**Kick-off: wristed stapler for robotic surgery**

Our dealers sell to hospitals that already own the robot. Their surgeons want to staple and cut tissue from the console, not through an assistant. We will make a reusable wristed stapler with its sterilization tray, a cannula kit and hand-release tools. Plan on 1,000 sets a year, at a works cost near €3,500 without cartridges.

**Stapling.** 45 mm staple line, 3.5 mm staples closed to 1.5 mm, with a cut between them. A supplier makes the single-use cartridge to our drawing. The jaws open at least 15 mm at the far end of the line, grasp with 10 N at the tip and compress with 80 N at the end of the line. They hold a 0.5 kg pull of tissue, 5 N across the tip.

**Motion.** Roll ±230°; bend ±45° one way and ±20° the other. The robot's software can restrict combinations. Usable reach is at least 420 mm. The cannula is at most 18 mm across where it enters the body, and the kit also admits 8 mm instruments.

**Robot interfaces.**
- Four 18 mm drive discs at 24 × 22 mm centres, 0.9 N m each.
- Contacts at 2.54 mm pitch.
- A motor pack that slides onto a 16 mm rail and turns two 4 mm hexagons, 31 mm apart, 0.15 N m each.

**Care.** Machine washing, flushing through a female Luer lock (ISO 80369-7), steam at 134 °C, 50 uses. Dealers only exchange instruments, so each must tell the robot its own calibration and remaining life. If power fails, staff must free the tissue by hand.

**Size.** The closed tray fits 800 × 180 × 85 mm. Stapler, tray, lid and two cords weigh under 2.5 kg; the loose kits are extra.

**Shop.** We machine, grind, cut gears, work sheet, weld and heat-treat. Suppliers cast, forge, mould, extrude, print, wind springs and build electronics.

# The design

## What the tissue asks of a 12.5 mm wrist

The cannula limit leads to a 12.5 mm shaft in a 13.2 mm bore, inside a 15.5 mm tube. Everything must pass the wrist within that circle.

- **Tissue pull:** 5 N × 81.5 mm = 0.41 N m at the wrist.
- **Clamping:** I size for 90 N at the last staple, 55 mm from the jaw pivot.
- **Firing:** I take 200 N on the cartridge's sled, an estimate still to be tested.

## Getting force past a bent wrist

| Choice | Taken | Alternative, and why it loses |
|---|---|---|
| Firing | Turning shaft with a double universal joint | A cable 4.05 mm off centre puts 200 × 4.05 = 0.81 N m on the wrist, twice the tissue load |
| Clamping | Screw and cam in the jaw | A grip cable on its 12 mm lever needs 90 × 55 / 12 = 412 N. That is 2,100 MPa over the full circle of a 0.5 mm cable, and part of that circle is air |
| Staple height | Knife and sled as one I-beam that ties the jaws together | Jaws alone spring open by an estimated 1.2 mm at the tip, against a 1.5 mm staple |
| Frame | Investment casting | The enclosing block, 96 × 64 × 37 mm, weighs 1.8 kg, nearly all of it chips |
| Tray | 1.5 mm aluminium | Stainless of the same gauge adds about 1 kg in the two floors alone, and breaks the 2.5 kg limit |

So cables do the light work (roll, bending, grasping) from the four discs. The pack's two outputs do the heavy work as torque.

## Bending: four cables on one small cross

A small member yaws in the shaft's forked end, and the jaw base pitches on the member's ends. Four 0.5 mm tungsten cables end on the jaw base, 4.2 mm from the yaw axis and 2.9 mm from the pitch axis. In pitch two of them share the load: 0.41 N m / (2 × 2.9 mm) = 70 N each. At full yaw the levers shorten and I estimate 150 N. On a capstan of 5.25 mm effective radius that is 0.79 N m, inside the disc's 0.9.

Along the shaft the cables become 1 mm tubular rods 200 mm long, which stretch less. Three PTFE guides keep rods and drive shafts from buckling and whirling.

The stops lie at ±54° and ±27°. The universal joints cannot reach both at once, so the robot must keep the pair inside the ellipse of those limits.

## Grasp, clamp, then fire

Two cables open and shut the anvil. For compression, an M2 screw draws a cam 8.8 mm along under the anvil's tails. At the end of its travel it sits 12.2 mm from the pivot and carries 90 × 55 / 12.2 = 406 N. I estimate 900 MPa on its crowned lugs, so the cam is hardened to 50 HRC. The 0.4 mm pitch makes the thread self-locking, so no brake is needed.

The firing shaft turns the cartridge's screw, with a lead of 1 mm. Without friction, 200 N takes 200 × 1 / 2π = 32 N mm; with it I estimate 0.09 N m at the screw. The I-beam's head runs in a 3 mm gallery in the anvil and its wings run in the cartridge, so the forming force closes on itself.

## Turning the shaft without losing the drives

A disc with one stop lug turns less than ±180°. The roll cable therefore runs from a 10 mm barrel to a 6 mm drum, a ratio of 1.6, and gives ±260°.

Each pack output turns a 17-tooth gear, a ring gear round the shaft (50 teeth outside, 42 inside) and a 15-tooth pinion within it. The torque enters at any roll angle. Rolling also turns the pinions, so the robot must turn both outputs along with the shaft.

The other six cables and the flush tube pass through a 2.3 mm PEEK liner on the axis and twist freely. Their pretension, 4 × 50 + 2 × 35 = 270 N, goes through an angular contact bearing into the frame's front wall.

## Surviving steam

Over the 65 mm between the frame's legs, a PPSU base outgrows the steel by about 65 × 40×10⁻⁶ × 114 = 0.3 mm. One socket locates the frame and one slot clocks it; the other two legs are free.

A silicone plug limits gas loss up the shaft. Water from the Luer port enters just behind it and runs back to two outlets in the collar. The short end ahead of the plug is flushed through a window.

## Materials and processes

| Pieces | Material | Process, and what it asks |
|---|---|---|
| Covers, base, release levers | PPSU | Moulded; 2 mm housing walls, drafted |
| Input discs | PPS-GF40 | Moulded |
| Frame | 316 | Investment cast; seats bored, leg ends milled |
| Spindles, capstans | Bright-drawn 303 | Turned and milled; an estimated 260 MPa against 400 MPa proof |
| Gears, coupler and drive shafts | 420 | Turned, then hobbed, broached or milled; hardened, journals ground |
| Clevis, member, channel, anvil, cam, screws | 420 | Turned or milled, hardened |
| Jaw base, jaw sleeve | 316 | Bar and tube, machined; weldable |
| Main tube | 304 | Turned and slotted, welded to carrier and collar |
| Yaw pin, anvil pin | 304 | Turned, riveted |
| Tray, lid | 5052-H32 | Punched, folded, anodised |
| Tray supports and pads, gas seal | Silicone | Moulded |
| Cannula, reducer | 316 | Turned, welded; hooks laser cut from 304 |
| Obturators | PPSU | Turned rod, moulded cap |

Bearings, screws, clips, spring pins, PEEK tube, cords and cartridge are bought. A potted memory board behind the contacts holds calibration and life.

## Building it, and opening it in an emergency

1. Build the jaws. Thread guides, seal, rods and shafts onto the wrist's open core, pin the jaws to it and lay in the cables.
2. Slide the tube over the core and key it to the wrist.
3. Pass the shaft through ring gears and drum in the frame. Add couplers, spindles and base.
4. Hold everything at zero, turn each split capstan half to tension its cable, and clamp it.
5. Fit the covers, calibrate and write the memory.

By hand, with the motor pack off, a wrench runs the cam back in 22 × 1.05 = 23 turns. A hexagon key through the front cover then opens the jaws by the grip spindle. After a full stroke the knife must come home first, another 48 turns.

## Check against the brief

| Target | Verdict |
|---|---|
| 45 mm line, with a cut | Met, 36 to 81 mm from the wrist; the knife's edge stops at 31.4 + 45.5 = 76.9 mm, inside the line. Cutting to be tested with the cartridge |
| Staples closed to 1.5 mm | To be tested |
| 15 mm opening | Met, 2 × 55 × sin 10° = 19 mm |
| 10 N grasp, 80 N compression | To be tested; sized for 12 and 90 N |
| 5 N across the tip | To be tested; about 0.79 of 0.9 N m at full yaw |
| Roll ±230°, bend ±45° and ±20° | Met at ±260°, ±54° and ±27°; the full bends not together. Clamping and firing at ±45° and ±20° to be tested |
| 420 mm reach | Met, 473 mm ahead of the collar |
| Cannula 18 mm; 8 mm instruments | Met, 15.5 mm; reducer bore 8.7 mm |
| Disc, rail and hexagon positions; Luer lock | Met as drawn: 18 mm discs at 24 × 22 mm, 16 mm rail, 4 mm hexagons 2 × 16.75 × cos 22.5° = 30.95 mm apart, 6% Luer taper with a 4.3 mm mouth. Fit on the robot and Luer leakage to be tested |
| Contact pitch | Not in the model yet, where the memory board is a blank; its layout must set the pads at 2.54 mm, then be tested |
| 0.15 N m per output | To be tested |
| Washing, steam, 50 uses | To be tested |
| Calibration and life on board | To be tested with the same board |
| Hand release | To be tested against the robot's unpowered drive; slow, about 71 turns after a full stroke |
| 800 × 180 × 85 mm | Met, 716 × 160 × 76 mm over the shut latches |
| 2.5 kg | Met by estimate, 2.2 kg; to be weighed |
| €3,500 at 1,000 sets a year | Not costed; suppliers' quotes and our shop hours at that volume must be added up before release. Served by the cast frame, stock bearings, laser-cut hooks and punched tray |

Trade-offs, and what they leave open:
- At full yaw, friction in the universal joints may use up nearly all the spare output torque, and a stall there would hold the tissue in a half-fired jaw. The robot's software therefore lets the stapler clamp and fire only within a set bend, and holds the wrist there until the stroke ends; the surgeon may have to straighten the wrist first. The angle is still open: before release, a test on a loaded wrist, at the end of its 50 uses, must show up to which bend there is torque to spare.
- The couplings clear the wrist by only 0.02 mm at the tightest point of the ellipse, full pitch, where they pass the yaw pin's head. Machining tolerances and joint play can use that up, so their sum must be worked out, and the ellipse narrowed or the clevis's bevels deepened to suit and the pin's head dressed down with them.
- Near full yaw, two cables turn their last few degrees over a polished edge. Their life there is unproven: if strands break in a loaded 50-use test, the countersink that cuts into the cable's trumpet must shrink, or the software must stop the yaw sooner.
- There is no force sensor; clamping is judged from motor torque.

design.py (build123d, millimetres) builds the pieces and their assembly, and ends with product, the parts list, where each made piece names the folder of its shop programs. Its other words: bodies: what moves as one, the first standing still; joins: how the copies of a body hold; joints: a tree, each at 0 in the pose drawn; stops: copies that meet at the end of a range; loops: pins that close a linkage; couples: gears, screws, belts and cables; followers: pushed along until they touch; springs: their two ends; cables: drawn only; order: each copy with the way it comes from, and how far; show: about six seconds of the product at work; beside: lies by the product; bends: pressed aside as the other moves; part_of: the larger machine; yearly: how many are made in a year; spec: the ratings, loads, sizes and flows of such a product; tools: tool points with their payload. Part 1 of 4:

FILE: design.py
"""Wristed 45 mm surgical stapler in its sterilization tray, with cannula kit, release kit and cords."""

import functools
from math import acos, atan, atan2, copysign, cos, degrees, hypot, pi, radians, sin, sqrt, tan

from build123d import *


# ---- Tray and lid ----
SHEET = 1.5
GRID, HOLE = 10.2, 6.6
FEET = 3  # the heads of the pegs carry the tray
FLOOR = FEET + SHEET
TRAY_L, TRAY_W, TRAY_H, TRAY_BEND = 688, 148, 63, 5
TRAY_WAIST, TRAY_WAIST_H, TRAY_END, TRAY_END_H = 217, 50.5, 56, 60
CORNER_GAP, CORNER_TAB, CORNER_TAB_H, CORNER_RELIEF = 1.5, 7, 10, 4.5
WAIST_CORNER, END_CORNER = 3, 2
SIDE_ROWS, END_ROWS = (14.3, 24.5, 34.7), (22, 32.2)
LABEL_COLUMNS = range(-18, -14)
LID_L, LID_W, LID_H, LID_BEND, LID_GRID = 701, 160, 27, 3.5, 10.35
LID_WINDOW_X, LID_WINDOW_W, LID_WINDOW_R, LID_ROW, LID_CORNER = 309, 114, 6, 14, 3
LID_X, LID_LEAN = -12, 59
LATCH_Y, LATCH_Z, LATCH_JOURNAL, LATCH_STEM, LATCH_STANDOFF = -7, 50, 8, 12, 8
KEYHOLE_D, KEYHOLE_W, KEYHOLE_DEPTH = 13, 10.5, TRAY_H + SHEET - LATCH_Z  # on the latch when the lid lies on the rim
LATCH_HUB, LATCH_HUB_H, LATCH_ARM, LATCH_DISC_H, LATCH_WAVE = 17, 6, 23, 4.5, 0.6
LATCH_TURNS, LATCH_LUG = (15, 70), (2, 5.4)
SUPPORT_COLUMNS, SUPPORT_H, SUPPORT_SLOT = (-16, 0, 16), 47.5, 23.7
PEG_ROWS = (-3 * GRID, -GRID, GRID, 3 * GRID)
PAD_H, HOLD_DOWN_H, END_STOP_H = 7.5, 17, 38
POST_H, POST_OFFSET = 53, GRID / 2
POST_FOOT, POST_THREAD, POST_WASHER = 8.5, 6.5, 0.8

# ---- Stapler: the housing is measured from its nose, on the shaft's axis ----
NOSE_X, WRIST_X, AXIS_Z = 188, -220, 43
WALL, DRAFT, SHUT_OFF = 2, 1, 3  # the covers' seam leans by the angle at which the halves of a mould shut on each other
INSIDE_R, GROOVE_R, PRONG_R = WALL / 2, 0.6, 0.8  # inside corners of the mouldings, of the rail's grooves and at the prongs
COVER_BOTTOM, COVER_TOP, COVER_L, COVER_SEAM, COVER_W = -16, 14, 110, 49.5, 35
SCOOP = (43, 66, 27)  # from, to, half width
RAIL_TOP, RAIL_W, RAIL_HEAD_W = 20, 8, 11.5
HUMP_Y, HUMP_Z, HUMP_R, HUMP_X, ROOF_MARGIN = 16.5, 6.8, 9.5, 53, 1.5
GUARD_TOP, LEDGE_TOP, CATCH_T = 4, -1, 2
CATCH_WINDOW_X, CATCH_WINDOW_TOP = 45.5, 5
CATCH_PEGS, PEG_D, PEG_HEAD = ((54, 35.3), (61.5, 34.6)), 1.9, (3, 0.7)
FRONT_SCREW, REAR_SCREW, SCREW_SEAT = (13.5, 19), (72.5, 29.5), 12.2
WING_SEAM, SEAM_LINE = ((COVER_SEAM - 1, 22.9), (93, 28.3), (93, COVER_W)), (0.4, 0.3)
FLANK_FLUTES, FLUTE_D = ((15.6, 29.1), (84.5, 35.9)), 4.2
BASE_BOTTOM, BASE_TOP, BASE_W, RAIL_BOTTOM = -29.5, -16.2, 26, -31
LEVER_PIVOT, LEVER_BOTTOM, LEVER_H, LEVER_SWING = (76, 32.5), -27.4, 7.4, 5
LEVER_SPRING_X, LEVER_SPRING_L, LEVER_SPRING_D = 96, 5, 5
DRAINS, DRAIN_D = ((20, -10), (20, 10)), 5
FRAME_TOP, PLATE_BOTTOM, LEG_BOTTOM = 11.8, 8.6, -25.5
FRONT_WALL, MID_WALL, REAR_WALL, FRONT_WALL_W = (6, 12.2), (32.8, 37.2), (97.6, 102), 13
FRAME_W, LEG_Y, LEG_W, BEAM_Y, BEAM_TOP, EAR_TOP = 21.8, (9, 18.6), 6.4, 13.6, 0.5, 9.5
LEG_END, LEG_PLAY, LEG_FUNNEL = (3.8, 5.8, 3), (0.15, 1.2), 0.4  # a leg's milled end; its socket's play where it locates, and where it is free
COVER_PADS, COVER_PEG = ((52, 8.5), (99.8, 8.2)), (2.5, 3.5)
DISC_X, DISC_Y, DISC_D = (56, 80), 11, 18  # input face of the host's sterile adapter
DISC_T, DISC_RECESS, DISC_LUG = 2.5, -25.2, 7
SMALL_BEARING, MAIN_BEARING, BEARING_FLANGE = (4, 9, 2.5), (12, 18, 4), (19.5, 0.8)
THRUST_BEARING, STEADY_BEARING, STEADY_X, STEADY_BOSS = (12, 21, 5), (4, 8, 2), 43.5, (47, 10.2, 1)  # the boss's rear, inner and lower face
PRESS = 0.02  # interference of press fits
SMALL_SEAT, MAIN_SEAT = SMALL_BEARING[1] - PRESS / 2, MAIN_BEARING[1] + 0.01  # the thin bearings slide into their seats
THRUST_SEAT, STEADY_SEAT, SEAT_WAY = THRUST_BEARING[1] + 0.01, STEADY_BEARING[1] + 0.02, SMALL_BEARING[1] + 0.4  # the steady bearings are bonded with retaining compound
LOWER_BEARING_Z, SPINDLE_END, SPINDLE_FLATS, DISC_SCREW = -24.4, -28.2, (1.4, 1.6), (1.6, 5, 3)  # one flat lies deeper than the other three; thread, length, head
BARREL_D, BARREL_H, CAPSTAN_D, CAPSTAN_H, CLAMP_SCREW_AT = 10, 3.6, 14, 11, (4.2, -7.3)
CAPSTAN_SCREW, CAPSTAN_SCREW_HOLE, CAPSTAN_COUNTERBORE = (2.5, 8, 4.5, 2.5), 2.7, 5  # thread, length, head and its height
DRUM_D, DRUM_BORE, DRUM_L, DRUM_PIN_AT, DRUM_WAVE, TENDON, ROLL_TENDON = 6, 4.2, 24.4, (41.1, 3.5), 0.6, 0.5, 0.6
DRUM_PIN_SPOT = (2.5, 3.6)  # diameter and height of the spot face on which the pin's hole is started in the carrier
ANCHOR_Z, ANCHOR_D, ANCHOR_DEPTH, ANCHOR_GROOVE = 1.6, 1.3, 2.2, (0.7, 1.4)  # pocket of a cable's ball; width and greatest depth of its groove
IDLER_X, IDLER_Y, IDLER_PITCH, IDLER_ROOT = 68, 4, 1.5, 5.2
IDLER_STACKS = ((1, 4), (-1, 2))  # side, idlers
OUTER_MODULE, RING_TEETH, GEAR_TEETH, COUPLER_ANGLE = 0.5, 50, 17, 22.5
INNER_MODULE, INNER_TEETH, PINION_TEETH, INNER_SHIFT, BACKLASH, INNER_BACKLASH = 0.3, 42, 15, 0.3, 0.08, 0.03
RING_X, RING_W, PINION_X, PINION_W, THRUST_WASHER = (12.9, 32.4), 9.5, (17.8, 23.2), 4.3, (14, 20, 1.1)
GEAR_X, GEAR_W, GEAR_SQUARE, COUPLER_HEX, COUPLER_END = (18.9, 26.4), 3.2, 3, 4, 107.4
COUPLER_NECK, COUPLER_NECKS, COUPLER_TAPER = 2.5, ((36, 42.3), (46.5, 97)), 1.5
CARRIER_X, CARRIER_BORE, CARRIER_SLOT, LINER, LINER_PROUD = (0, 43.2), 2.7, 2, (2.3, 2.6), 0.5
RELEASE_TEETH, RELEASE_Z, RELEASE_D, RELEASE_HEX, RELEASE_HUB, SET_SCREW = (22, 52), (-15.3, -12.8), 3.2, 2, (9, -20.6), (2.5, 3, -18)
BOARD_X, BOARD_Z, BOARD_SIZE = 99, -27, (11, 22, 1)
DAM_TOP, DAM_WALL, POTTING_TOP, CHIP_ROOM = -23, 1.3, -23.4, ((BOARD_X - 4.3, BOARD_X - 0.3), (-4.4, 4.4), 1.9)
COUPLER_R = OUTER_MODULE * (RING_TEETH + GEAR_TEETH) / 2
COUPLER_Y, COUPLER_Z = COUPLER_R * cos(radians(COUPLER_ANGLE)), COUPLER_R * sin(radians(COUPLER_ANGLE))
FRONT_BEARING_X = FRONT_WALL[0]
REAR_BEARING_X = MID_WALL[1] + BEARING_FLANGE[1] + 0.3  # its flange stands clear of the cast wall; the cables hold the shaft on the thrust bearing
DRUM_X = REAR_BEARING_X + DRUM_WAVE
RELEASE_SPAN, RELEASE_ANGLE = OUTER_MODULE * sum(RELEASE_TEETH) / 2, 3.5 * 360 / RELEASE_TEETH[1]
ACCESS_HOLE = (DISC_X[0] - RELEASE_SPAN * cos(radians(RELEASE_ANGLE)), DISC_Y + RELEASE_SPAN * sin(radians(RELEASE_ANGLE)))
BARREL_R, IDLER_R = (BARREL_D + TENDON) / 2, (IDLER_ROOT + TENDON) / 2
ROLL, ROLL_RATIO = 260, (BARREL_D + ROLL_TENDON) / (DRUM_D + ROLL_TENDON)

# ---- Shaft: measured from the wrist's centre toward the housing ----
SHAFT_D, SHAFT_BORE, COLLAR_D, COLLAR_L = 12.5, 11.5, 15, 25
OUTLET_X, OUTLET_D = -8, 3.5  # the flush water's way out, from the housing's nose
SPAN = NOSE_X - WRIST_X
CLEVIS_FACE, TUBE_FROM, CLEVIS_END = 6.1, 8.5, 13
CLEVIS_SEAT, SEAL_SEAT = 11.7, 11.6
TUBE_L = SPAN + FRONT_BEARING_X - 0.1 - TUBE_FROM
SHEATH_GROOVE, FLUSH_WINDOW = (75.5, 80), (14.5, 22.5)
DRIVE_OFFSET = INNER_MODULE * (INNER_TEETH - PINION_TEETH) / 2
DRIVE_D, DRIVE_HOLE, DRIVE_SQUARE, DRIVE_PILOT, DRIVE_FLOAT, DRIVE_END = 2.7, 2.8, 1.8, 1.7, 2.3, 37
DRIVE_SQUARE_X = (PINION_X[0] - DRIVE_FLOAT, PINION_X[1] + PINION_W + DRIVE_FLOAT)
ROD_D, ROD_AT, ROD_FROM, ROD_L = 1, (3.9, 2.6), 24, 200
GRIP_WAY, GRIP_HOLE, CLEVIS_WAY, CLEVIS_WAY_D, LUG_WAY, WRIST_TENDON = 1, 1.4, (3.5, 2.5), 2.5, (4.2, 2.9), 0.6
GUIDE_X, GUIDE_L = (23, 115, 205), 8
SEAL_X, SEAL_L, SEAL_D, SEAL_GRIP, SEAL_NECK = GUIDE_X[0] + GUIDE_L, 4, 11.75, 0.03, 1.9
STAY_D, STAY_Y, STAY_FROM, STAY_L, STAY_SLEEVE_D = 1.5, 4.5, 10.5, 203, 2
KEY_PIN, KEY_PIN_Y, CLEVIS_KEY_X, CARRIER_KEY_X = (1, 4), 2.2, 9.4, 4.7
FLUSH_TUBE, FLUSH_WAY, FLUSH_END = 1, 3, SEAL_X + SEAL_L + 3

# ---- Wrist and jaws: measured from the wrist's centre toward the tip ----
YAW, PITCH, OPENING = 54, 27, 20
TONGUE_W, TONGUE_H, FORK_GAP, YAW_PIN, YAW_PIN_HEAD = 2.9, 3.3, 1.55, 1.6, 2.1
MEMBER_W, MEMBER_H, MEMBER_L, MEMBER_WEB, MEMBER_EDGE = 3, 3, 9.7, 1.5, 0.3
CABLE_HOLE, FLARE_R, FLARE_ANGLE, LUG_THROAT, MEMBER_THROAT = 1, 1.75, 64, 1.45, 0.05  # the cables bend on four of their diameters, and by 60 degrees at most
PITCH_PIN, PITCH_PIN_L, PULLEY_PIN_L, EAR_Y, EAR_R = 1.5, 2.5, 2.7, 4.9, 1.6
LUG_X, LUG_Y, LUG_Z, CHEEK_Y = -0.1, 3, 2.1, 3.4
STOP_NOSE_L, STOP_NOSE_Y, STOP_NOTCH_X, STOP_NOTCH_Z = 3, (3.6, 4.4), (1.6, 3.2), 1.6  # pitch stops: a nose on each end of the member, in a notch of the jaw base
TONGUE_BEVEL, COUPLING_WAY = (0.6, 1.5, 30), 2  # room for the couplings: centre, radius and slope of the tongue's bevels; width of the gap in the member's front
SWING_ROOM, SWING_MOUTH = (1.45, 4.4, 2.2), (1.7, 2.25, 60)  # where a coupling swings between the lugs: y, z, radius; y, radius and angle of its countersink
LINK, COUPLING_D, COUPLING_LIP, CROSS_PIN, NECK, SWING = 4.4, 3.7, 0.85, 0.9, 1.5, 38
BASE_WALL, CHEEK_END, THRUST_COLLAR, END_FLOAT = (5.2, 7.6), 10.9, (3.4, 0.6), 0.3
SLEEVE_X, SLEEVE_BORE, CORE_D, CORE_END = (6, 25.2), 11.9, 11.8, 28.2
SLEEVE_GAP, PLUG_X, PLUG_D, PLUG_Y = 0.15, (14, 19.5), 3, (4.3, 6.1)
PIVOT_X, PIVOT_D, PIVOT_HOLE, PIVOT_L, PIVOT_HEAD, PIVOT_BOSS = 26, 1.97, 2, 12.3, 2.5, 1.9
PULLEY_AT, PULLEY_D, PULLEY_ROOT, PULLEY_W = (9, 2.75, 2.5), 4.2, 3.4, 1.2
CAM_L, CAM_W, CAM_TRAVEL, CAM_FLOOR, CAM_HEEL = 7.3, 3.3, 8.8, -2, 1.6
CAM_LUG_L, CAM_LUG_TOP, CAM_CROWN, OVERTRAVEL = 2.2, 0.5, 4, 0.04
CLAMP_THREAD, CLAMP_LEAD, CLAMP_PIVOT, FIRE_D, FIRE_LEAD, FIRE_TRAVEL, FIRE_HOME = 2, 0.4, (1.4, 25), 2.2, 1, 45.5, 0.6
CHANNEL_FROM = BASE_WALL[1] + THRUST_COLLAR[1] + END_FLOAT
BRIDGE = (BASE_WALL[1] + CAM_L + CAM_TRAVEL, 27.6)
ANVIL_TAIL, ANVIL_NOSE, TAIL_Y, TAIL_D, TAIL_PLAY, TAIL_SLIT = 12.1, 78.1, (1.7, 3.9), 11.7, 0.025, 0.6
GRIP_ANCHOR_X, GRIP_ANCHORS, GRIP_ARM = 13, (1.35, 3.6), 12  # the grip cables' ends, and their mean lever
DECK, GAP, GAP_LEDGE, CAMBER = 0.8, 1, 35.5, 0.5  # the anvil shuts tip first by this many degrees, and the tissue bends it level
GALLERY_D, GALLERY_Z, GALLERY_X = 3, 2.05, (35.4, 77.4)  # the anvil's gallery for the knife's head, its centre over the face, its ends
RELOAD_D, RELOAD_FROM, CHANNEL_END, JAW_MARKS = 10.7, 28.8, 81.5, (38, 76)
RELOAD_LUG, RELOAD_SNAP, LIP_LEAD = (76, 2, 1.2), (71, -0.4, 1.2), 0.25  # notch: x, width, depth; hole: x, z, diameter
STAPLE_ROWS, STAPLE_PITCH, STAPLE_W, STAPLE_LEG, STAPLE_FROM, STAPLE_COUNT = (1.4, 2.6, 3.8), 4, 3, 3.5, 36, 11  # the staples close to 1.5
ANVIL_FACE, CAM_LUG_X = DECK + GAP, BRIDGE[0] - CAM_LUG_L / 2
ANVIL_HEEL = PIVOT_X + (BRIDGE[1] - PIVOT_X) * cos(radians(OPENING)) + CORE_D / 2 * sin(radians(OPENING))

# ---- Cannula kit and release kit: measured from the head toward the tip ----
CANNULA_L, CANNULA_D, CANNULA_BORE, BOWL_D, BOWL_L = 184, 15.5, 13.2, 26.5, 55
CANNULA_RINGS, REDUCER_RINGS, OBTURATOR_NOSE, OBTURATOR_LAND = (53, 13.5), (78, 19.5), 17, 36  # from the tip
REDUCER_L, REDUCER_D, REDUCER_BORE, REDUCER_HEAD_L, REDUCER_FLANGE = 220, 12.7, 8.7, 48, 26
REDUCER_WING, REDUCER_PIVOT, REDUCER_HOOK = (13, 29), 24.5, (12, 23)
OBTURATOR_L, OBTURATOR_D, CAP_W, CAP_T, CAP_L = 236, 13, 41, 19, 28
OBTURATOR_PIVOT, OBTURATOR_HOOK, CAP_PIN = 13.5, (12, 33), 23
HOOK_X, HOOK_T, HOOK_SEAT, HOOK_SWING, HOOK_BARB, THUMB_PROUD = 16.5, 3, 14, 12, 11.8, 2.5
HOOK_SPRING_UP, HOOK_SPRING_L, HOOK_SPRING_D, HOOK_SPRING_FLOOR = 8, 8.2, 2.9, 8
TAG_SIZE, TAG_HOLE = (108, 78, 0.8), (-48.5, -35)
KEY_D, KEY_LEGS, KEY_BEND, KEY_TIP, KEY_EYE_X, KEY_SLEEVE = 2.5, (50, 12), 4, 3.2, 29, (3.2, 7)
WRENCH_L, WRENCH_SOCKET_L, WRENCH_D, WRENCH_HEX = 77, 23, 7.5, 6.35  # 1/4 inch hexagon drive
WRENCH_NOTCH = (1.2, 2)
EYE_T, EYE_SPAN, LOOP_D, LOOP_CRIMP = 1.5, 6.5, 1.5, (2.2, 8)

LOW = (Align.CENTER, Align.CENTER, Align.MIN)


# ---- Sketches and features that many pieces share ----
def outline(corners, plane=Plane.XY):
    """A face through (u, v) corners; a third number rounds that corner."""
    with BuildSketch() as sketch:
        Polygon(*[c[:2] for c in corners], align=None)
        for corner in corners:
            if len(corner) > 2 and corner[2] > 0:
                fillet(sketch.vertices().sort_by_distance((*corner[:2], 0))[0], corner[2])
    face = sketch.face()
    return plane * (face if face.normal_at().Z > 0 else -face)


def half_section(profile):
    """The section of a turned piece through (radius, z) points; a third number is the radius of the arc that leads there."""
    with BuildSketch(Plane.XZ) as sketch:
        with BuildLine():
            for a, b in zip(profile, profile[1:] + profile[:1]):
                RadiusArc(a[:2], b[:2], b[2]) if len(b) > 2 else Line(a[:2], b[:2])
        make_face()
    return sketch.sketch


def both_sides(half):
    """Corners on the +v side, and their mirror images."""
    return half + [(c[0], -c[1], *c[2:]) for c in reversed(half)]


def block(x, y, z):
    """A box between the given limits."""
    return Solid.make_box(abs(x[1] - x[0]), abs(y[1] - y[0]), abs(z[1] - z[0]), Plane((min(x), min(y), min(z))))


def rod(d, start, end):
    """A cylinder from one point to another."""
    way = Vector(end) - Vector(start)
    return Solid.make_cylinder(d / 2, way.length, Plane(start, z_dir=way))


def drilled(d, start, end, angle=140):
    """A blind hole, with the drill's point beyond its end."""
    way = Vector(end) - Vector(start)
    return rod(d, start, end).fuse(Solid.make_cone(d / 2, 0, d / 2 / tan(radians(angle / 2)), Plane(end, z_dir=way)))


def drafted(corners, z0, z1, draft=DRAFT):
    """A prism that narrows from z0 toward z1."""
    ends = ((corners, z0), (inset(corners, abs(z1 - z0) * tan(radians(draft)), 0.1), z1))
    return Solid.make_loft([outline(plan, Plane.XY.offset(z)).outer_wire() for plan, z in ends], ruled=True)


def cone(d, x, y, z0, z1, draft=DRAFT):
    """A round boss or core pin that narrows from z0 toward z1."""
    h = abs(z1 - z0)
    return Solid.make_cone(d / 2, d / 2 - h * tan(radians(draft)), h, Plane((x, y, z0), z_dir=(0, 0, z1 - z0)))


def blunt(solid, end=-1, radius=INSIDE_R):
    """A prism or boss with the edges of its top (end -1) or its bottom (end 0) rounded."""
    return solid.solid().fillet(radius, solid.faces().sort_by(Axis.Z)[end].edges())


def inset(corners, by, least=0.8):
    """The corners of an outline moved inward, their radii with them."""
    points = [Vector(*c[:2]) for c in corners]
    hand = 1 if sum(a.cross(b).Z for a, b in zip(points, points[1:] + points[:1])) > 0 else -1
    moved = []
    for k, corner in enumerate(corners):
        a, b = (points[k] - points[k - 1]).normalized(), (points[(k + 1) % len(points)] - points[k]).normalized()
        at = points[k] + Vector(-a.Y - b.Y, a.X + b.X) * (hand * by / (1 + a.dot(b)))
        convex = a.cross(b).Z * hand > 0
        moved.append((at.X, at.Y, max(corner[2] - (by if convex else -by), least)) if len(corner) > 2 else (at.X, at.Y))
    return moved


def teeth(module, count, outer=1.0, inner=1.25, thinner=BACKLASH, shift=0.0):
    """An involute gear of 20 degrees, one tooth on +X."""
    pitch = module * count / 2
    base, tip, root = pitch * cos(radians(20)), pitch + (outer + shift) * module, pitch - (inner - shift) * module
    involute = lambda r: tan(acos(min(base / r, 1))) - acos(min(base / r, 1))
    half = lambda r: ((pi / 2 + 2 * shift * tan(radians(20))) * module - thinner) / (2 * pitch) + involute(pitch) - involute(r)
    polar = lambda r, a: (r * cos(a), r * sin(a))
    radii = (max(base, root), (max(base, root) + tip) / 2, tip)
    with BuildSketch() as sketch:
        with BuildLine():
            for k in range(count):
                middle, step = 2 * pi * k / count, 2 * pi / count
                for side in (-1, 1):
                    ThreePointArc(*[polar(r, middle + side * half(r)) for r in radii])
                    if base > root:
                        Line(polar(root, middle + side * half(base)), polar(base, middle + side * half(base)))
                Line(polar(tip, middle - half(tip)), polar(tip, middle + half(tip)))
                Line(polar(root, middle + half(root)), polar(root, middle + step - half(root)))
        make_face()
    return sketch.sketch


def ring_profile(bore, d, length, edge=0.2):
    """A plain ring with its edges broken."""
    r, big = bore / 2, d / 2
    return [(r + edge, 0), (big - edge, 0), (big, edge), (big, length - edge), (big - edge, length), (r + edge, length), (r, length - edge), (r, edge)]


def pin_profile(d, length, edge=0.1):
    return [(0, 0), (d / 2 - edge, 0), (d / 2, edge), (d / 2, length - edge), (d / 2 - edge, length), (0, length)]


def grooved(r, depth, start, end):
    return [(r, start), (r - depth, start), (r - depth, end), (r, end)]


def make_ring(bore, d, length):
    with BuildPart() as ring:
        with BuildSketch():
            Circle(d / 2)
            Circle(bore / 2, mode=Mode.SUBTRACT)
        extrude(amount=length)
    return ring.part


def make_pin(d, length, edge=0.1):
    with BuildPart() as pin:
        revolve(half_section(pin_profile(d, length, edge)), Axis.Z)
    return pin.part


# ---- Tray and lid ----
def perforated(corners, holes, reliefs=()):
    """A flat of sheet with square holes, and round reliefs in its corners."""
    square, flat = Wire.make_rect(HOLE, HOLE), outline(corners)
    for u, v in reliefs:
        flat = (flat - Face(Wire.make_circle(CORNER_RELIEF / 2)).moved(Pos(u, v))).face()
    face = Face(flat.outer_wire(), [square.moved(Pos(u, v)) for u, v in holes])
    return face if face.normal_at().Z > 0 else -face


def fold(plane, reach, radius, spans):
    """The quarter bend between a floor on z = 0 and a wall whose outside lies on the plane."""
    with BuildSketch(mode=Mode.PRIVATE) as quarter:
        with Locations((radius + SHEET, radius + SHEET)):
            Circle(radius + SHEET)
            Circle(radius, mode=Mode.SUBTRACT)
        Rectangle(radius + SHEET, radius + SHEET, align=(Align.MIN, Align.MIN), mode=Mode.INTERSECT)
    inward = -plane.z_dir
    return [Solid.extrude(Plane(plane.origin + plane.x_dir * a, x_dir=inward, z_dir=inward.cross(Vector(0, 0, 1))) * quarter.face(), plane.x_dir * (b - a)) for a, b in spans]


def wall_planes(length, width):
    """The outsides of the front, back, right and left wall: u along the wall, v up."""
    return [Plane((x * length / 2, y * width / 2, 0), x_dir=(-y, x, 0), z_dir=(x, y, 0)) for x, y in ((0, -1), (0, 1), (1, 0), (-1, 0))]


def mirrored(half):
    """Corners on the +u side, and their mirror images."""
    return half + [(-c[0], *c[1:]) for c in reversed(half)]


TRAY_R, LID_R = TRAY_BEND + SHEET, LID_BEND + SHEET
TRAY_FLAT, LID_FLAT = (TRAY_L / 2 - TRAY_R, TRAY_W / 2 - TRAY_R), (LID_L / 2 - LID_R, LID_W / 2 - LID_R)
WALL_COLUMNS = [i for i in range(-31, 32) if i not in LABEL_COLUMNS]
TRAY_HOLES = [(i * GRID, j * GRID) for i in range(-32, 33) for j in range(-6, 7)]
TRAY_RELIEFS = [(sx * (TRAY_FLAT[0] - CORNER_GAP - 1), sy * (TRAY_FLAT[1] - CORNER_GAP - 1)) for sx in (-1, 1) for sy in (-1, 1)]
SIDE_HOLES = [(i * GRID, z) for i in WALL_COLUMNS for z in SIDE_ROWS]
END_HOLES = [((j + 0.5) * GRID, z) for j in range(-6, 6) for z in END_ROWS]
LID_HOLES = [(i * LID_GRID, (j + 0.5) * LID_GRID) for i in range(-31, 32) for j in range(-7, 7) if (abs(i) < 29 or j in (-7, 6)) and not (abs(i) < 5 and -3 < j < 2)]
TAB_FROM = TRAY_H - CORNER_TAB_H
TRAY_SIDE = mirrored([(TRAY_FLAT[0] - CORNER_GAP, TRAY_R), (TRAY_FLAT[0] - CORNER_GAP, TAB_FROM - 0.5), (TRAY_FLAT[0] - CORNER_TAB - 0.5, TAB_FROM - 0.5),
                      (TRAY_FLAT[0] - CORNER_TAB - 0.5, TRAY_H), (TRAY_WAIST + 2, TRAY_H, WAIST_CORNER), (TRAY_WAIST, TRAY_WAIST_H)])
TRAY_GABLE = mirrored([(TRAY_FLAT[1] - CORNER_GAP, TRAY_R), (TRAY_FLAT[1] - CORNER_GAP, TAB_FROM), (TRAY_FLAT[1], TAB_FROM), (TRAY_FLAT[1], TRAY_H), (TRAY_END, TRAY_H, END_CORNER), (TRAY_END, TRAY_END_H)])
LID_SIDE = mirrored([(LID_FLAT[0] - CORNER_GAP, LID_R), (LID_FLAT[0] - CORNER_GAP, LID_H, LID_CORNER)])


def floor_corners(flat, window=()):
    x, y = flat
    return mirrored(both_sides([(x - CORNER_GAP, y), (x - CORNER_GAP, y - CORNER_GAP), (x, y - CORNER_GAP), *window]))


LID_WINDOW = [(LID_FLAT[0], LID_WINDOW_W / 2), (LID_WINDOW_X, LID_WINDOW_W / 2, LID_WINDOW_R)]


def lid_gable(u):
    """The lid's end flange, with the keyhole at u that drops over the latch's stem."""
    half = LID_FLAT[1] - CORNER_GAP
    with BuildSketch(mode=Mode.PRIVATE) as gable:
        add(outline(mirrored([(half, LID_R), (half, LID_H, LID_CORNER)])))
        with Locations((u, KEYHOLE_DEPTH)):
            Circle(KEYHOLE_D / 2, mode=Mode.SUBTRACT)
            Rectangle(KEYHOLE_W, LID_H, align=(Align.CENTER, Align.MIN), mode=Mode.SUBTRACT)
        fillet([v for v in gable.vertices().group_by(Axis.Y)[-1] if abs(v.X - u) < KEYHOLE_W], LID_CORNER)
    return gable.face()


def latch_notch(side):
    """(y, z) of the square that opens a quarter of a latch's hole; two of its edges stop the lug."""
    offset = side * (HOLE - LATCH_LUG[0]) / 2
    return LATCH_Y - offset, LATCH_Z + offset


def make_tray():
    front, back, right, left = wall_planes(TRAY_L, TRAY_W)
    x, y = TRAY_FLAT
    with BuildPart() as tray:
        sheets = [Solid.extrude(perforated(floor_corners(TRAY_FLAT), TRAY_HOLES, TRAY_RELIEFS), (0, 0, SHEET))]
        for plane in (front, back):
            sheets += fold(plane, y, TRAY_BEND, [(CORNER_GAP - x, x - CORNER_GAP)])
            sheets.append(Solid.extrude(plane * perforated(TRAY_SIDE, [(u * plane.x_dir.X, v) for u, v in SIDE_HOLES]), plane.z_dir * -SHEET))
        for plane in (right, left):
            sheets += fold(plane, x, TRAY_BEND, [(CORNER_GAP - y, y - CORNER_GAP)])
            side = plane.x_dir.Y
            notch_y, notch_z = latch_notch(side)
            gable = perforated(TRAY_GABLE, [*END_HOLES, (side * notch_y, notch_z)]) - Face(Wire.make_circle(LATCH_JOURNAL / 2 + 0.1)).moved(Pos(side * LATCH_Y, LATCH_Z))
            sheets.append(Solid.extrude(plane * gable.face(), plane.z_dir * -SHEET))
        for sx in (-1, 1):  # tabs close the top of each corner
            for sy in (-1, 1):
                centre, height = (sx * x, sy * y), (TAB_FROM, TRAY_H)
                band = rod(2 * TRAY_R, (*centre, TAB_FROM), (*centre, TRAY_H)) - rod(2 * TRAY_BEND, (*centre, 0), (*centre, TRAY_H + 1))
                sheets += (band & block((sx * x, sx * TRAY_L), (sy * y, sy * TRAY_W), (0, TRAY_H + 1))).solids()
                sheets.append(block((sx * x, sx * (x - CORNER_TAB)), (sy * (y + TRAY_BEND), sy * TRAY_W / 2), height))
        add(sheets[0].fuse(*sheets[1:], glue=True), clean=False)
    return tray.part


def make_lid():
    front, back, right, left = wall_planes(LID_L, LID_W)
    x, y = LID_FLAT
    with BuildPart() as lid:
        sheets = [Solid.extrude(perforated(floor_corners(LID_FLAT, LID_WINDOW), LID_HOLES), (0, 0, SHEET))]
        for plane in (front, back):
            sheets += fold(plane, y, LID_BEND, [(CORNER_GAP - x, x - CORNER_GAP)])
            sheets.append(Solid.extrude(plane * perforated(LID_SIDE, [(i * LID_GRID * plane.x_dir.X, LID_ROW) for i in WALL_COLUMNS]), plane.z_dir * -SHEET))
        for plane in (right, left):  # the hand window runs right through this bend
            sheets += fold(plane, x, LID_BEND, [(CORNER_GAP - y, -LID_WINDOW_W / 2), (LID_WINDOW_W / 2, y - CORNER_GAP)])
            sheets.append(Solid.extrude(plane * lid_gable(-LATCH_Y * plane.x_dir.Y), plane.z_dir * -SHEET))
        add(sheets[0].fuse(*sheets[1:], glue=True), clean=False)
    return lid.part


LATCH_INSIDE, LATCH_SEAT, LATCH_THREAD, LUG_RELIEF = SHEET + LATCH_WAVE, 3, 7, (1.6, 3.4)


def make_latch():
    """Quarter-turn lever: z = 0 on the tray's wall, +z outward. Its flats pass the lid's keyhole; turned, its round locks it.
    A lug on the journal stops it open and shut."""
    (width, reach), (relief, relief_y) = LATCH_LUG, LUG_RELIEF
    with BuildPart() as latch:
        add([rod(LATCH_JOURNAL, (0, 0, -LATCH_INSIDE), (0, 0, 0)), block((-width / 2, width / 2), (0, reach), (0.1 - SHEET, 0))])
        add([rod(relief, (side * (width + relief - 0.1) / 2, relief_y, -LATCH_INSIDE), (side * (width + relief - 0.1) / 2, relief_y, 0)) for side in (-1, 1)], mode=Mode.SUBTRACT)
        with BuildSketch():
            Circle(LATCH_STEM / 2)
            Rectangle(KEYHOLE_W - 1, LATCH_STEM, mode=Mode.INTERSECT)
        extrude(amount=LATCH_STANDOFF)
        with BuildSketch(Plane.XY.offset(LATCH_STANDOFF)) as lever:
            Circle(LATCH_HUB / 2)
            SlotCenterPoint((LATCH_ARM / 2 - 1.25, 0), (LATCH_ARM - 2.5, 0), 5)
            fillet([v for v in lever.vertices() if 7 < v.X < 9 and abs(v.Y) > 2], 4)
        extrude(amount=LATCH_HUB_H)
        chamfer(latch.faces().sort_by(Axis.Z)[-1].edges(), 0.8)
        add(rod(3, (0, 0, -LATCH_INSIDE), (0, 0, LATCH_THREAD - LATCH_INSIDE)), mode=Mode.SUBTRACT)  # M3
        add(drilled(2.5, (0, 0, 0), (0, 0, LATCH_THREAD + 1.5 - LATCH_INSIDE)), mode=Mode.SUBTRACT)
    return latch.part


LATCH_DISC_PROFILE = [(1.7, 0), (LATCH_HUB / 2 - 0.3, 0), (LATCH_HUB / 2, 0.3), (LATCH_HUB / 2, LATCH_DISC_H - 1),
                      (LATCH_HUB / 2 - 1, LATCH_DISC_H, -1), (3.2, LATCH_DISC_H), (3.2, LATCH_SEAT), (1.7, LATCH_SEAT)]


def make_latch_disc():
    with BuildPart() as disc:
        revolve(half_section(LATCH_DISC_PROFILE), Axis.Z)
    return disc.part


def pegs(places):
    """Square pegs that snap through the holes; their heads are the tray's feet."""
    stem, head = HOLE / 2 - 0.05, HOLE / 2 + 0.7
    side = mirrored([(stem, 0), (stem, -SHEET), (head, -SHEET), (head, -SHEET - 0.8), (stem - 0.8, -FLOOR)])
    return [Solid.extrude(outline(side, Plane.YZ).moved(Pos(x - stem, y)), (2 * stem, 0, 0)) for x, y in places]


def wedge(foot, top, height):
    """A block that narrows from (thickness, length) at its foot to the same at its top."""
    return Solid.make_loft([Wire.make_rect(*foot), Wire.make_rect(*top).moved(Pos(0, 0, height))], ruled=True)


def make_support():
    seat = AXIS_Z - FLOOR
    with BuildPart() as support:
        add(wedge((20, 82), (13, 76), SUPPORT_H))
        fillet(support.edges().filter_by(lambda e: e.length > 45 and e.center().Z > 5 and e.center().Z < SUPPORT_H - 5), 1.5)
        for y, width, centre in ((0, SHAFT_D + 0.1, seat + 0.05), (-SUPPORT_SLOT, 11, 32), (SUPPORT_SLOT, 11, 32)):
            for wider, start, length in ((0, -12, 24), (4, 2, 10), (4, -12, 10)):  # a rib in the middle of each slot cradles the instrument
                with BuildSketch(Plane.YZ.offset(start)):
                    with Locations((y, centre + 15)):
                        SlotCenterToCenter(30, width + wider, rotation=90)
                extrude(amount=length, mode=Mode.SUBTRACT)
        add(pegs([(0, y) for y in PEG_ROWS]))
    return support.part


def ribbed(width, length):
    """A flat pad along y, with round-bottomed grooves across it."""
    with BuildPart(mode=Mode.PRIVATE) as pad:
        with BuildSketch():
            RectangleRounded(width, length, 1.5)
        extrude(amount=PAD_H)
        with BuildSketch(Plane.YZ):
            with Locations((0, PAD_H + 0.3)), GridLocations(GRID / 2, 1, int(length // (GRID / 2)) - 1, 1):
                Circle(1.6)
        extrude(amount=width, both=True, mode=Mode.SUBTRACT)
    return pad.part


def make_pad():
    with BuildPart() as pad:
        add(ribbed(25, 73))
        add(pegs([(x, y) for x in (-GRID / 2, GRID / 2) for y in (PEG_ROWS[0], PEG_ROWS[-1])]))
    return pad.part


def strip_slots():
    with BuildSketch(Plane.XY.offset(1.5), mode=Mode.PRIVATE) as slots:
        with Locations(*[(0, y) for y in PEG_ROWS]):
            SlotOverall(8, 4.5, rotation=90)
    return [Solid.extrude(face, (0, 0, PAD_H)) for face in slots.sketch.faces()]


def make_strip():
    with BuildPart() as strip:
        add(ribbed(11.5, 82))
        add(pegs([(0, y) for y in PEG_ROWS]))
        add(strip_slots(), mode=Mode.SUBTRACT)
    return strip.part


def make_blade(height, foot, top, length, fluted, grid):
    """An upright silicone blade, cored over each peg."""
    with BuildPart() as blade:
        add(wedge((foot, length + 2), (top, length), height))
        add(pegs([(0, y * grid / GRID) for y in PEG_ROWS]))
        if fluted:
            add(rod(5, (0, -length, height + 1), (0, length, height + 1)), mode=Mode.SUBTRACT)
        with BuildSketch(Plane.XY.offset(max(height - 14, 3))):
            with Locations(*[(0, y) for y in PEG_ROWS]):
                RectangleRounded(3.6, 7, 0.8)
        extrude(amount=height, mode=Mode.SUBTRACT)
    return blade.part


def make_hold_down():
    return make_blade(HOLD_DOWN_H, 12, 9, 86, True, LID_GRID)


def make_end_stop():
    return make_blade(END_STOP_H, 12, 6.5, 78, False, GRID)


def post_hollows():
    """The stem's core, the hole to be tapped and five pockets in the foot."""
    pockets = [cone(3.4, 1.5 + 6.2 * cos(radians(a)), 6.2 * sin(radians(a)), 0, POST_FOOT - 2) for a in (85, 130, 180, 230, 275)]
    return [cone(5, POST_OFFSET + 1, 0, -2, POST_H - 5, 0.6), drilled(2.5, (0, 0, -SHEET), (0, 0, POST_THREAD + 0.75)), *pockets]


def post_moulding():
    with BuildPart(mode=Mode.PRIVATE) as post:
        add(drafted([(10.4 * cos(radians(a)) + 1.5, 10.4 * sin(radians(a)), 1.5) for a in range(0, 360, 60)], 0, POST_FOOT))
        revolve(half_section([(0, 1), (5.3, 1), (4.8, POST_H - 4.8), (0, POST_H, -4.8)]).moved(Pos(POST_OFFSET + 1, 0)), Axis((POST_OFFSET + 1, 0, 0), (0, 0, 1)))
        add(block((0.1 - HOLE / 2, HOLE / 2 - 0.1), (0.1 - HOLE / 2, HOLE / 2 - 0.1), (0.2 - SHEET, 0)))  # key in the tray's hole
        add(post_hollows(), mode=Mode.SUBTRACT)
    return post.part


def make_post():
    """A locating post; its stem stands off the screw, so that it can be set between two rows of holes."""
    with BuildPart() as post:
        add(post_moulding())
        add(rod(3, (0, 0, -SHEET), (0, 0, POST_THREAD)), mode=Mode.SUBTRACT)  # M3
    return post.part


# ---- Housing ----
COVER_PLAN = both_sides([(0, 22, 16), (33, COVER_W, 20), (SCOOP[0], COVER_W, 1.5), (SCOOP[0] + 0.5, SCOOP[2], 4), (SCOOP[1] - 0.5, SCOOP[2], 4), (SCOOP[1], COVER_W, 1.5), (COVER_L, COVER_W, 1.5)])
RAIL_PLAN = both_sides([(4.5, RAIL_HEAD_W, 2), (17, RAIL_HEAD_W, 1), (17, RAIL_W, 1.2), (COVER_L - 1, RAIL_W, 1)])
ROOM_R = INSIDE_R + 0.6  # a core's upright corners at its foot, which the draft narrows toward its top
RAIL_ROOM = both_sides([(6.7, RAIL_HEAD_W - WALL, ROOM_R), (15, RAIL_HEAD_W - WALL, ROOM_R), (15, RAIL_W - WALL, 1), (COVER_SEAM + 8, RAIL_W - WALL, 3),
                        (COVER_SEAM + 11, RAIL_W - 3.5, 3), (COVER_L - 4, RAIL_W - 3.5, ROOM_R)])
FRONT_GUARD = [(11.7, 22), (36.5, 45.5, 1.5), (SCOOP[0] - 0.3, 45.5, 1.2), (SCOOP[0] - 0.3, 22)]  # begins inside the cover, so that its hollow opens fully into it
REAR_GUARD = [(SCOOP[1] + 0.3, 29), (SCOOP[1] + 0.3, 45.5, 1.2), (73, 45.5, 1.5), (82, 29)]
LEDGE = [(51, 21), (51, 38.6, 1.5), (58, 38.6), (SCOOP[1] + 5, 35.9), (SCOOP[1] + 5, 21)]
DOME = (58, 26.5, 13, 5)  # x, y, diameter, top
SEAM = Plane((COVER_SEAM, 0, 0), x_dir=(0, 1, 0), z_dir=(cos(radians(SHUT_OFF)), 0, sin(radians(SHUT_OFF))))


def sided(corners, side):
    return [(c[0], side * c[1], *c[2:]) for c in corners]


def hump(side, radius, start, end, blend=0):
    """The tunnel over a coupler shaft, led in by a cone."""
    plane = Plane((start, side * HUMP_Y, HUMP_Z), z_dir=(1, 0, 0))
    body = Solid.make_cone(radius - 2.5, radius, 3.5, plane).fuse(Solid.make_cylinder(radius, end - start - 3.5, plane.offset(3.5)))
    if blend:
        body = body.solid().fillet(blend, body.edges().filter_by(GeomType.CIRCLE).sort_by(Axis.X)[1:])
    return body & block((0, COVER_L + 5), (-COVER_W, COVER_W), (COVER_TOP - WALL - 0.5, RAIL_TOP))


@functools.cache
def cover_room():
    """All that the covers' cores form, before the bosses."""
    under = COVER_BOTTOM - 1
    with BuildPart(mode=Mode.PRIVATE) as room:
        add(blunt(drafted(inset(COVER_PLAN, WALL, ROOM_R), under, COVER_TOP - WALL)))
        add(blunt(drafted(RAIL_ROOM, COVER_TOP - WALL - 1, RAIL_TOP - WALL)))
        for side in (-1, 1):
            add(hump(side, HUMP_R - WALL, HUMP_X + 1.5, COVER_L - 4, INSIDE_R))
            add([blunt(drafted(sided(inset(plan, WALL, ROOM_R), side), under, top - WALL)) for plan, top in ((FRONT_GUARD, GUARD_TOP), (REAR_GUARD, GUARD_TOP), (inset(LEDGE, 0.1), LEDGE_TOP))])
            add(blunt(cone(DOME[2] - 2 * WALL, DOME[0], side * DOME[1], LEDGE_TOP - 4, DOME[3] - WALL - 0.5)))
    return room.part


def cover_ports():
    """Ways for the motor pack's two drivers and the collar of a Luer lock."""
    return [rod(d, (COVER_L - 4, y, z), (COVER_L + 8, y, z)) for d, y, z in ((8, -COUPLER_Y, COUPLER_Z), (8, COUPLER_Y, COUPLER_Z), (12.5, 0, 0))]


def rail_grooves():
    """The motor pack hooks under both edges of the rail."""
    ends = lambda side: [outline([(side * y, z0, GROOVE_R), (side * (RAIL_W + 1.5), z0), (side * (RAIL_W + 1.5), z1), (side * y, z1, GROOVE_R)], Plane.YZ.offset(x)).outer_wire()
                         for x, y, z0, z1 in ((63, RAIL_W - 1, COVER_TOP + 0.6, COVER_TOP + 3), (COVER_L + 2, RAIL_W - 1.5, COVER_TOP + 0.1, COVER_TOP + 3.5))]
    return [Solid.make_loft(ends(side), ruled=True) for side in (-1, 1)]


def finger_rest(side):
    with BuildSketch(Plane.XZ.offset(-side * (COVER_W - 1.2)), mode=Mode.PRIVATE) as rest:
        with Locations((97, 3.5)):
            SlotOverall(21, 12)
    return Solid.extrude(rest.sketch.face(), (0, side * 4, 0))


def wing_seam(side):
    """The seam round one wing of the rear cover."""
    width, depth = SEAM_LINE
    path = Wire.make_polygon([(x, side * y, COVER_TOP - depth) for x, y in WING_SEAM], close=False)
    return Solid.extrude(Face(path.offset_2d(width / 2)), (0, 0, 1))


def flank_flutes():
    return [cone(FLUTE_D, x, side * y, COVER_TOP + 1, COVER_BOTTOM - 1) for side in (-1, 1) for x, y in FLANK_FLUTES]


def nose_port():
    return rod(COLLAR_D + 0.8, (-5, 0, 0), (4, 0, 0))


def screw_ways():
    """Recesses and holes of the four cover screws, and the access hole."""
    ways = [rod(3.5, (*ACCESS_HOLE, COVER_TOP - WALL), (*ACCESS_HOLE, COVER_TOP + 1))]
    for (x, y), foot in ((FRONT_SCREW, BEAM_TOP), (REAR_SCREW, EAR_TOP)):
        for side in (-1, 1):
            ways += [rod(4.5, (x, side * y, SCREW_SEAT), (x, side * y, COVER_TOP + 1)), cone(2.6, x, side * y, SCREW_SEAT, foot, 0.5)]
    return ways

def cover_crest():
    """The rail and the two tunnels on a piece of the roof, blended into it as far as its rounded edge."""
    rail = blunt(drafted(RAIL_PLAN, COVER_TOP - 1, RAIL_TOP), radius=0.6)
    with BuildPart(mode=Mode.PRIVATE) as crest:
        add([block((0, COVER_L + 5), (-COVER_W, COVER_W), (COVER_TOP - 1, COVER_TOP)), rail, *[hump(side, HUMP_R, HUMP_X, COVER_L + 2) for side in (-1, 1)]])
        roof = crest.faces().filter_by(Plane.XY).filter_by_position(Axis.Z, COVER_TOP - 0.1, COVER_TOP + 0.1)[0]
        fillet([edge for wire in roof.inner_wires() for edge in wire.edges() if edge.center().X < COVER_L + 1], INSIDE_R)
        extrude(outline(inset(COVER_PLAN, ROOF_MARGIN)), RAIL_TOP + 1, mode=Mode.INTERSECT)
        add(rail & block((COVER_L - ROOF_MARGIN, COVER_L), (-COVER_W, COVER_W), (0, RAIL_TOP + 1)))
    return crest.part


@functools.cache
def whole_cover():
    with BuildPart(mode=Mode.PRIVATE) as cover:
        add(drafted(COVER_PLAN, COVER_BOTTOM, COVER_TOP))
        fillet(cover.faces().sort_by(Axis.Z)[-1].edges(), 0.9)
        add(cover_crest())
        for side in (-1, 1):
            for plan in (FRONT_GUARD, REAR_GUARD):
                add(drafted(sided(plan, side), COVER_BOTTOM, GUARD_TOP))
            add(drafted(sided(LEDGE, side), COVER_BOTTOM, LEDGE_TOP))
            add([cone(2.4, x, side * y, COVER_BOTTOM, LEDGE_TOP - 0.5) for x, y in ((54, 38.7), (58, 38.7), (62, 37.9))])  # grip ribs
            dome = cone(DOME[2], DOME[0], side * DOME[1], LEDGE_TOP - 1, DOME[3])
            add(dome.fillet(3.5, dome.edges().sort_by(Axis.Z)[-1:]))
            for y0, y1 in ((20.2, 23.2), (COVER_W - 3.3, COVER_W - 0.3)):  # prongs that guide the motor pack
                add(drafted(sided([(COVER_L - 2, y0), (COVER_L + 5.5, y0, PRONG_R), (COVER_L + 5.5, y1, PRONG_R), (COVER_L - 2, y1)], side), COVER_BOTTOM, COVER_TOP - 1, 0.5))
        back = cover.edges().filter_by_position(Axis.X, COVER_L - 0.5, COVER_L).filter_by_position(Axis.Y, 2 - COVER_W, COVER_W - 2)
        fillet([edge for edge in back if abs(edge.tangent_at().Z) > 0.9], PRONG_R)  # the prongs' roots
        add(cover_room(), mode=Mode.SUBTRACT)
        for (x, y), foot in ((FRONT_SCREW, BEAM_TOP), (REAR_SCREW, EAR_TOP)):
            add([cone(6.4, x, side * y, COVER_TOP - 1, foot) for side in (-1, 1)])
        add([*screw_ways(), nose_port(), *cover_ports(), *rail_grooves(), finger_rest(-1), finger_rest(1), *flank_flutes()], mode=Mode.SUBTRACT)
    return cover.part


def catch_window(side, reach=SCOOP[2] + 2):
    """The window in the scoop's wall, beside the tip of a pack catch."""
    return block((CATCH_WINDOW_X, COVER_SEAM + 0.5), (side * (SCOOP[2] - WALL - 1), side * reach), (LEDGE_TOP, CATCH_WINDOW_TOP))


def make_front_cover():
    with BuildPart() as cover:
        add(whole_cover())
        split(bisect_by=SEAM.offset(-0.1), keep=Keep.BOTTOM)
        add([catch_window(side) for side in (-1, 1)], mode=Mode.SUBTRACT)
    return cover.part


def cover_feet():
    """The rear cover carries the motor pack: it stands on the frame ahead of its screws and behind them, and two pegs locate it there.."""
    (d, length), (x, y) = COVER_PEG, COVER_PADS[1]
    pads = [rod(d + 1.3, (*at, FRAME_TOP), (*at, COVER_TOP - 1)) for side in (-1, 1) for at in sided(COVER_PADS, side)]
    return pads + [cone(d, x, side * y, FRAME_TOP, FRAME_TOP - length) for side in (-1, 1)]


def rear_cover_moulding(staked=False):
    """As moulded, the catches' studs stand proud by the volume of their heads."""
    (d, h), top = PEG_HEAD, LEDGE_TOP + CATCH_T
    with BuildPart(mode=Mode.PRIVATE) as cover:
        add(whole_cover())
        split(bisect_by=SEAM.offset(0.1), keep=Keep.TOP)
        add([wing_seam(side) for side in (-1, 1)], mode=Mode.SUBTRACT)
        add(cover_feet())
        for x, y in sided(CATCH_PEGS, -1) + sided(CATCH_PEGS, 1):
            add(rod(PEG_D, (x, y, LEDGE_TOP - 1), (x, y, top)))
            add(rod(d, (x, y, top), (x, y, top + h)) if staked else rod(PEG_D, (x, y, top), (x, y, top + h * (d / PEG_D) ** 2)))
    return cover.part


def make_rear_cover():
    with BuildPart() as cover:
        add(rear_cover_moulding(staked=True))
    return cover.part


def make_pack_catch():
    """A steel crescent that the motor pack's hook snaps behind."""
    with BuildPart() as catch:
        with BuildSketch():
            with BuildLine():
                ThreePointArc((45, 35.5), (55, 38.6), (65, 35.5))
                Polyline((65, 35.5), (65, 31.5), (63.4, 31))
                ThreePointArc((63.4, 31), (58, 33.3), (52.6, 31))
                Polyline((52.6, 31), (51, 34), (47.5, 33.5), (47.5, 30.5), (45, 32.5), (45, 35.5))
            make_face()
            with Locations(*CATCH_PEGS):
                Circle(PEG_D / 2 + 0.05, mode=Mode.SUBTRACT)
        extrude(amount=CATCH_T)
    return catch.part


BASE_PLAN = both_sides([(0.4, 21.7, 15.6), (33, COVER_W - 0.5, 17), (38, COVER_W - 0.5, 3), (46, BASE_W, 4), (COVER_L - 1, BASE_W, 3)])
BASE_FLOOR = BASE_BOTTOM + WALL
DISCS = [(x, side * DISC_Y) for x in DISC_X for side in (-1, 1)]  # roll, grip, wrist B, wrist A
LEGS = [(sum(wall) / 2, side * y) for wall, y in zip((MID_WALL, REAR_WALL), LEG_Y) for side in (-1, 1)]
# One socket locates the frame and a second, a slot, clocks it; the other two are free, so that the base can grow in the steam
SOCKETS = [(LEG_END[0] + LEG_PLAY[along_free], LEG_END[1] + LEG_PLAY[across_free]) for along_free, across_free in ((0, 0), (1, 1), (1, 0), (1, 1))]
LUG_SECTOR = 180 - ROLL / ROLL_RATIO
DISC_SCREW_SUNK = 0.15
DAM_PLAN = both_sides([(BOARD_X + side * (BOARD_SIZE[0] / 2 + 0.2), BOARD_SIZE[1] / 2 + 0.2) for side in (-1, 1)])


def sector(x, y, r0, r1, middle, angle):
    return [(x + r * cos(radians(middle + s * angle / 2)), y + r * sin(radians(middle + s * angle / 2))) for r, s in ((r0, -1), (r1, -1), (r1, 1), (r0, 1))]


def base_underside():
    """What the lower half of the base's mould forms: disc recesses, screw seats, drains and the contact window."""
    hollows = [block((BOARD_X + 0.5, BOARD_X + 4.5), (-5.8, 5.8), (BASE_BOTTOM - 1, BOARD_Z))]
    hollows += [rod(DRAIN_D, (x, y, BASE_BOTTOM - 1), (x, y, BASE_FLOOR)) for x, y in DRAINS]
    for x, y in DISCS:
        hollows += [blunt(cone(DISC_D + 0.9, x, y, BASE_BOTTOM - 1, DISC_RECESS)), rod(7.6, (x, y, DISC_RECESS), (x, y, LOWER_BEARING_Z))]
    for x, y in LEGS:
        hollows += [rod(5.8, (x, y, BASE_BOTTOM - 1), (x, y, BASE_BOTTOM + 2.3)), rod(3.2, (x, y, BASE_BOTTOM), (x, y, LEG_BOTTOM))]
    return hollows


def make_base():
    """The chassis tub that slides onto the arm's sterile adapter."""
    with BuildPart() as base:
        add(drafted(BASE_PLAN, BASE_BOTTOM, BASE_TOP))
        add(blunt(drafted(inset(BASE_PLAN, WALL, ROOM_R), BASE_TOP + 1, BASE_FLOOR), 0), mode=Mode.SUBTRACT)
        for side in (-1, 1):
            x, y = LEVER_PIVOT
            add(extrude(outline(sided([(62, BASE_W - 1), (62, 36.5, 3), (101, 36.5, 3), (101, BASE_W - 1)], side), Plane.XY.offset(BASE_BOTTOM)), WALL, mode=Mode.PRIVATE))  # side tab
            add(block((30, COVER_L - 4), (side * (BASE_W - 3), side * (BASE_W - 1)), (RAIL_BOTTOM, BASE_BOTTOM)))  # runner
            add(cone(5, x, side * y, BASE_FLOOR, LEVER_BOTTOM + LEVER_H + 0.2, 0.5))
            add(cone(1.8, x, side * y, LEVER_BOTTOM + LEVER_H + 0.2, BASE_FLOOR, 0.5), mode=Mode.SUBTRACT)
            for dx in (-LEVER_SPRING_D / 2 - 1.1, LEVER_SPRING_D / 2 + 1.1):  # cradle of the lever's spring
                add(drafted(sided([(LEVER_SPRING_X + dx + a, b) for a, b in ((-0.8, BASE_W - 1), (0.8, BASE_W - 1), (0.8, BASE_W + 1.8), (-0.8, BASE_W + 1.8))], side), BASE_FLOOR, BASE_FLOOR + 6))
        for x, y in DISCS:
            add(cone(DISC_D + 4.8, x, y, BASE_FLOOR, DISC_RECESS + WALL))
            add(rod(13, (x, y, DISC_RECESS + WALL), (x, y, LOWER_BEARING_Z + SMALL_BEARING[2])))
            add(rod(SMALL_BEARING[1] - 2 * PRESS, (x, y, LOWER_BEARING_Z), (x, y, BASE_TOP)), mode=Mode.SUBTRACT)
        for (x, y), (length, width) in zip(LEGS, SOCKETS):
            round_it = lambda dx, dy, out=0: [(x + a * (length / 2 + dx), y + copysign(out, y) + b * (width / 2 + dy)) for a, b in ((-1, -1), (1, -1), (1, 1), (-1, 1))]
            add(drafted(round_it(1.7, 2.3, 0.8 if x > BOARD_X else 0), BASE_FLOOR, LEG_BOTTOM + 2))  # the rear sockets join the wall, and stand off the dam
            add([block((x - length / 2, x + length / 2), (y - width / 2, y + width / 2), (LEG_BOTTOM, BASE_TOP)),
                 drafted(round_it(LEG_FUNNEL, LEG_FUNNEL), LEG_BOTTOM + 2, LEG_BOTTOM + 2 - LEG_FUNNEL, 45)], mode=Mode.SUBTRACT)
        add(cone(RELEASE_D + 3.2, *ACCESS_HOLE, BASE_FLOOR, BASE_FLOOR + 5))  # foot bearing of the release pinion
        add(cone(RELEASE_D + 0.25, *ACCESS_HOLE, BASE_FLOOR + 5, BASE_FLOOR, 0.5), mode=Mode.SUBTRACT)
        add(drafted(inset(DAM_PLAN, -DAM_WALL), BASE_FLOOR, DAM_TOP))  # potting dam
        add(drafted(DAM_PLAN, DAM_TOP, BOARD_Z), mode=Mode.SUBTRACT)
        add(base_underside(), mode=Mode.SUBTRACT)
        for x, y in DISCS:  # ribs that stop the discs
            add(extrude(outline(sector(x, y, DISC_LUG - 1.2, DISC_D / 2 + 1, 180, LUG_SECTOR), Plane.XY.offset(DISC_RECESS)), -1.5, mode=Mode.PRIVATE))
    return base.part


def spindle_square(play):
    """The corners of the square on a spindle's end; its deeper flat lets the disc go on one way only."""
    keyed, plain = (flat + play for flat in SPINDLE_FLATS)
    return both_sides([(-plain, plain), (keyed, plain)])


def make_input_disc():
    """Two pins at unequal radii engage the adapter one way only. The square carries the torque, epoxy fills its play, and a screw holds the disc on.."""
    d, _, head = DISC_SCREW
    with BuildPart() as disc:
        Cylinder(DISC_D / 2, DISC_T, align=LOW)
        add(rod(7, (0, 0, DISC_T), (0, 0, LOWER_BEARING_Z - BASE_BOTTOM - 0.1)))
        extrude(outline(sector(0, 0, DISC_LUG - 1, DISC_LUG + 1.3, 0, LUG_SECTOR), Plane.XY.offset(DISC_T)), 1.5)
        add([cone(2.2, 0, y, 0, -1.4, 8) for y in (6.5, -5)])
        with BuildSketch(Plane.XY.offset(SPINDLE_END - BASE_BOTTOM)):
            Circle(2.025)
            add(outline(spindle_square(0.03)), mode=Mode.INTERSECT)
        extrude(amount=5, mode=Mode.SUBTRACT)
        add([cone(head + 2 * DISC_SCREW_SUNK, 0, 0, 0, DISC_SCREW_SUNK + (head - d) / 2, 45), rod(d + 0.2, (0, 0, 0), (0, 0, DISC_T))], mode=Mode.SUBTRACT)
    return disc.part


LEVER_REST = BASE_W - (LEVER_BOTTOM - BASE_BOTTOM) * tan(radians(DRAFT))
LEVER_HEEL = (COVER_L - 5 - LEVER_PIVOT[0], LEVER_REST - LEVER_PIVOT[1] + (COVER_L - 5 - LEVER_PIVOT[0]) * sin(radians(LEVER_SWING)))


def lever_bore():
    return cone(5.25, 0, 0, -LEVER_H / 2, LEVER_H / 2, 0.5)
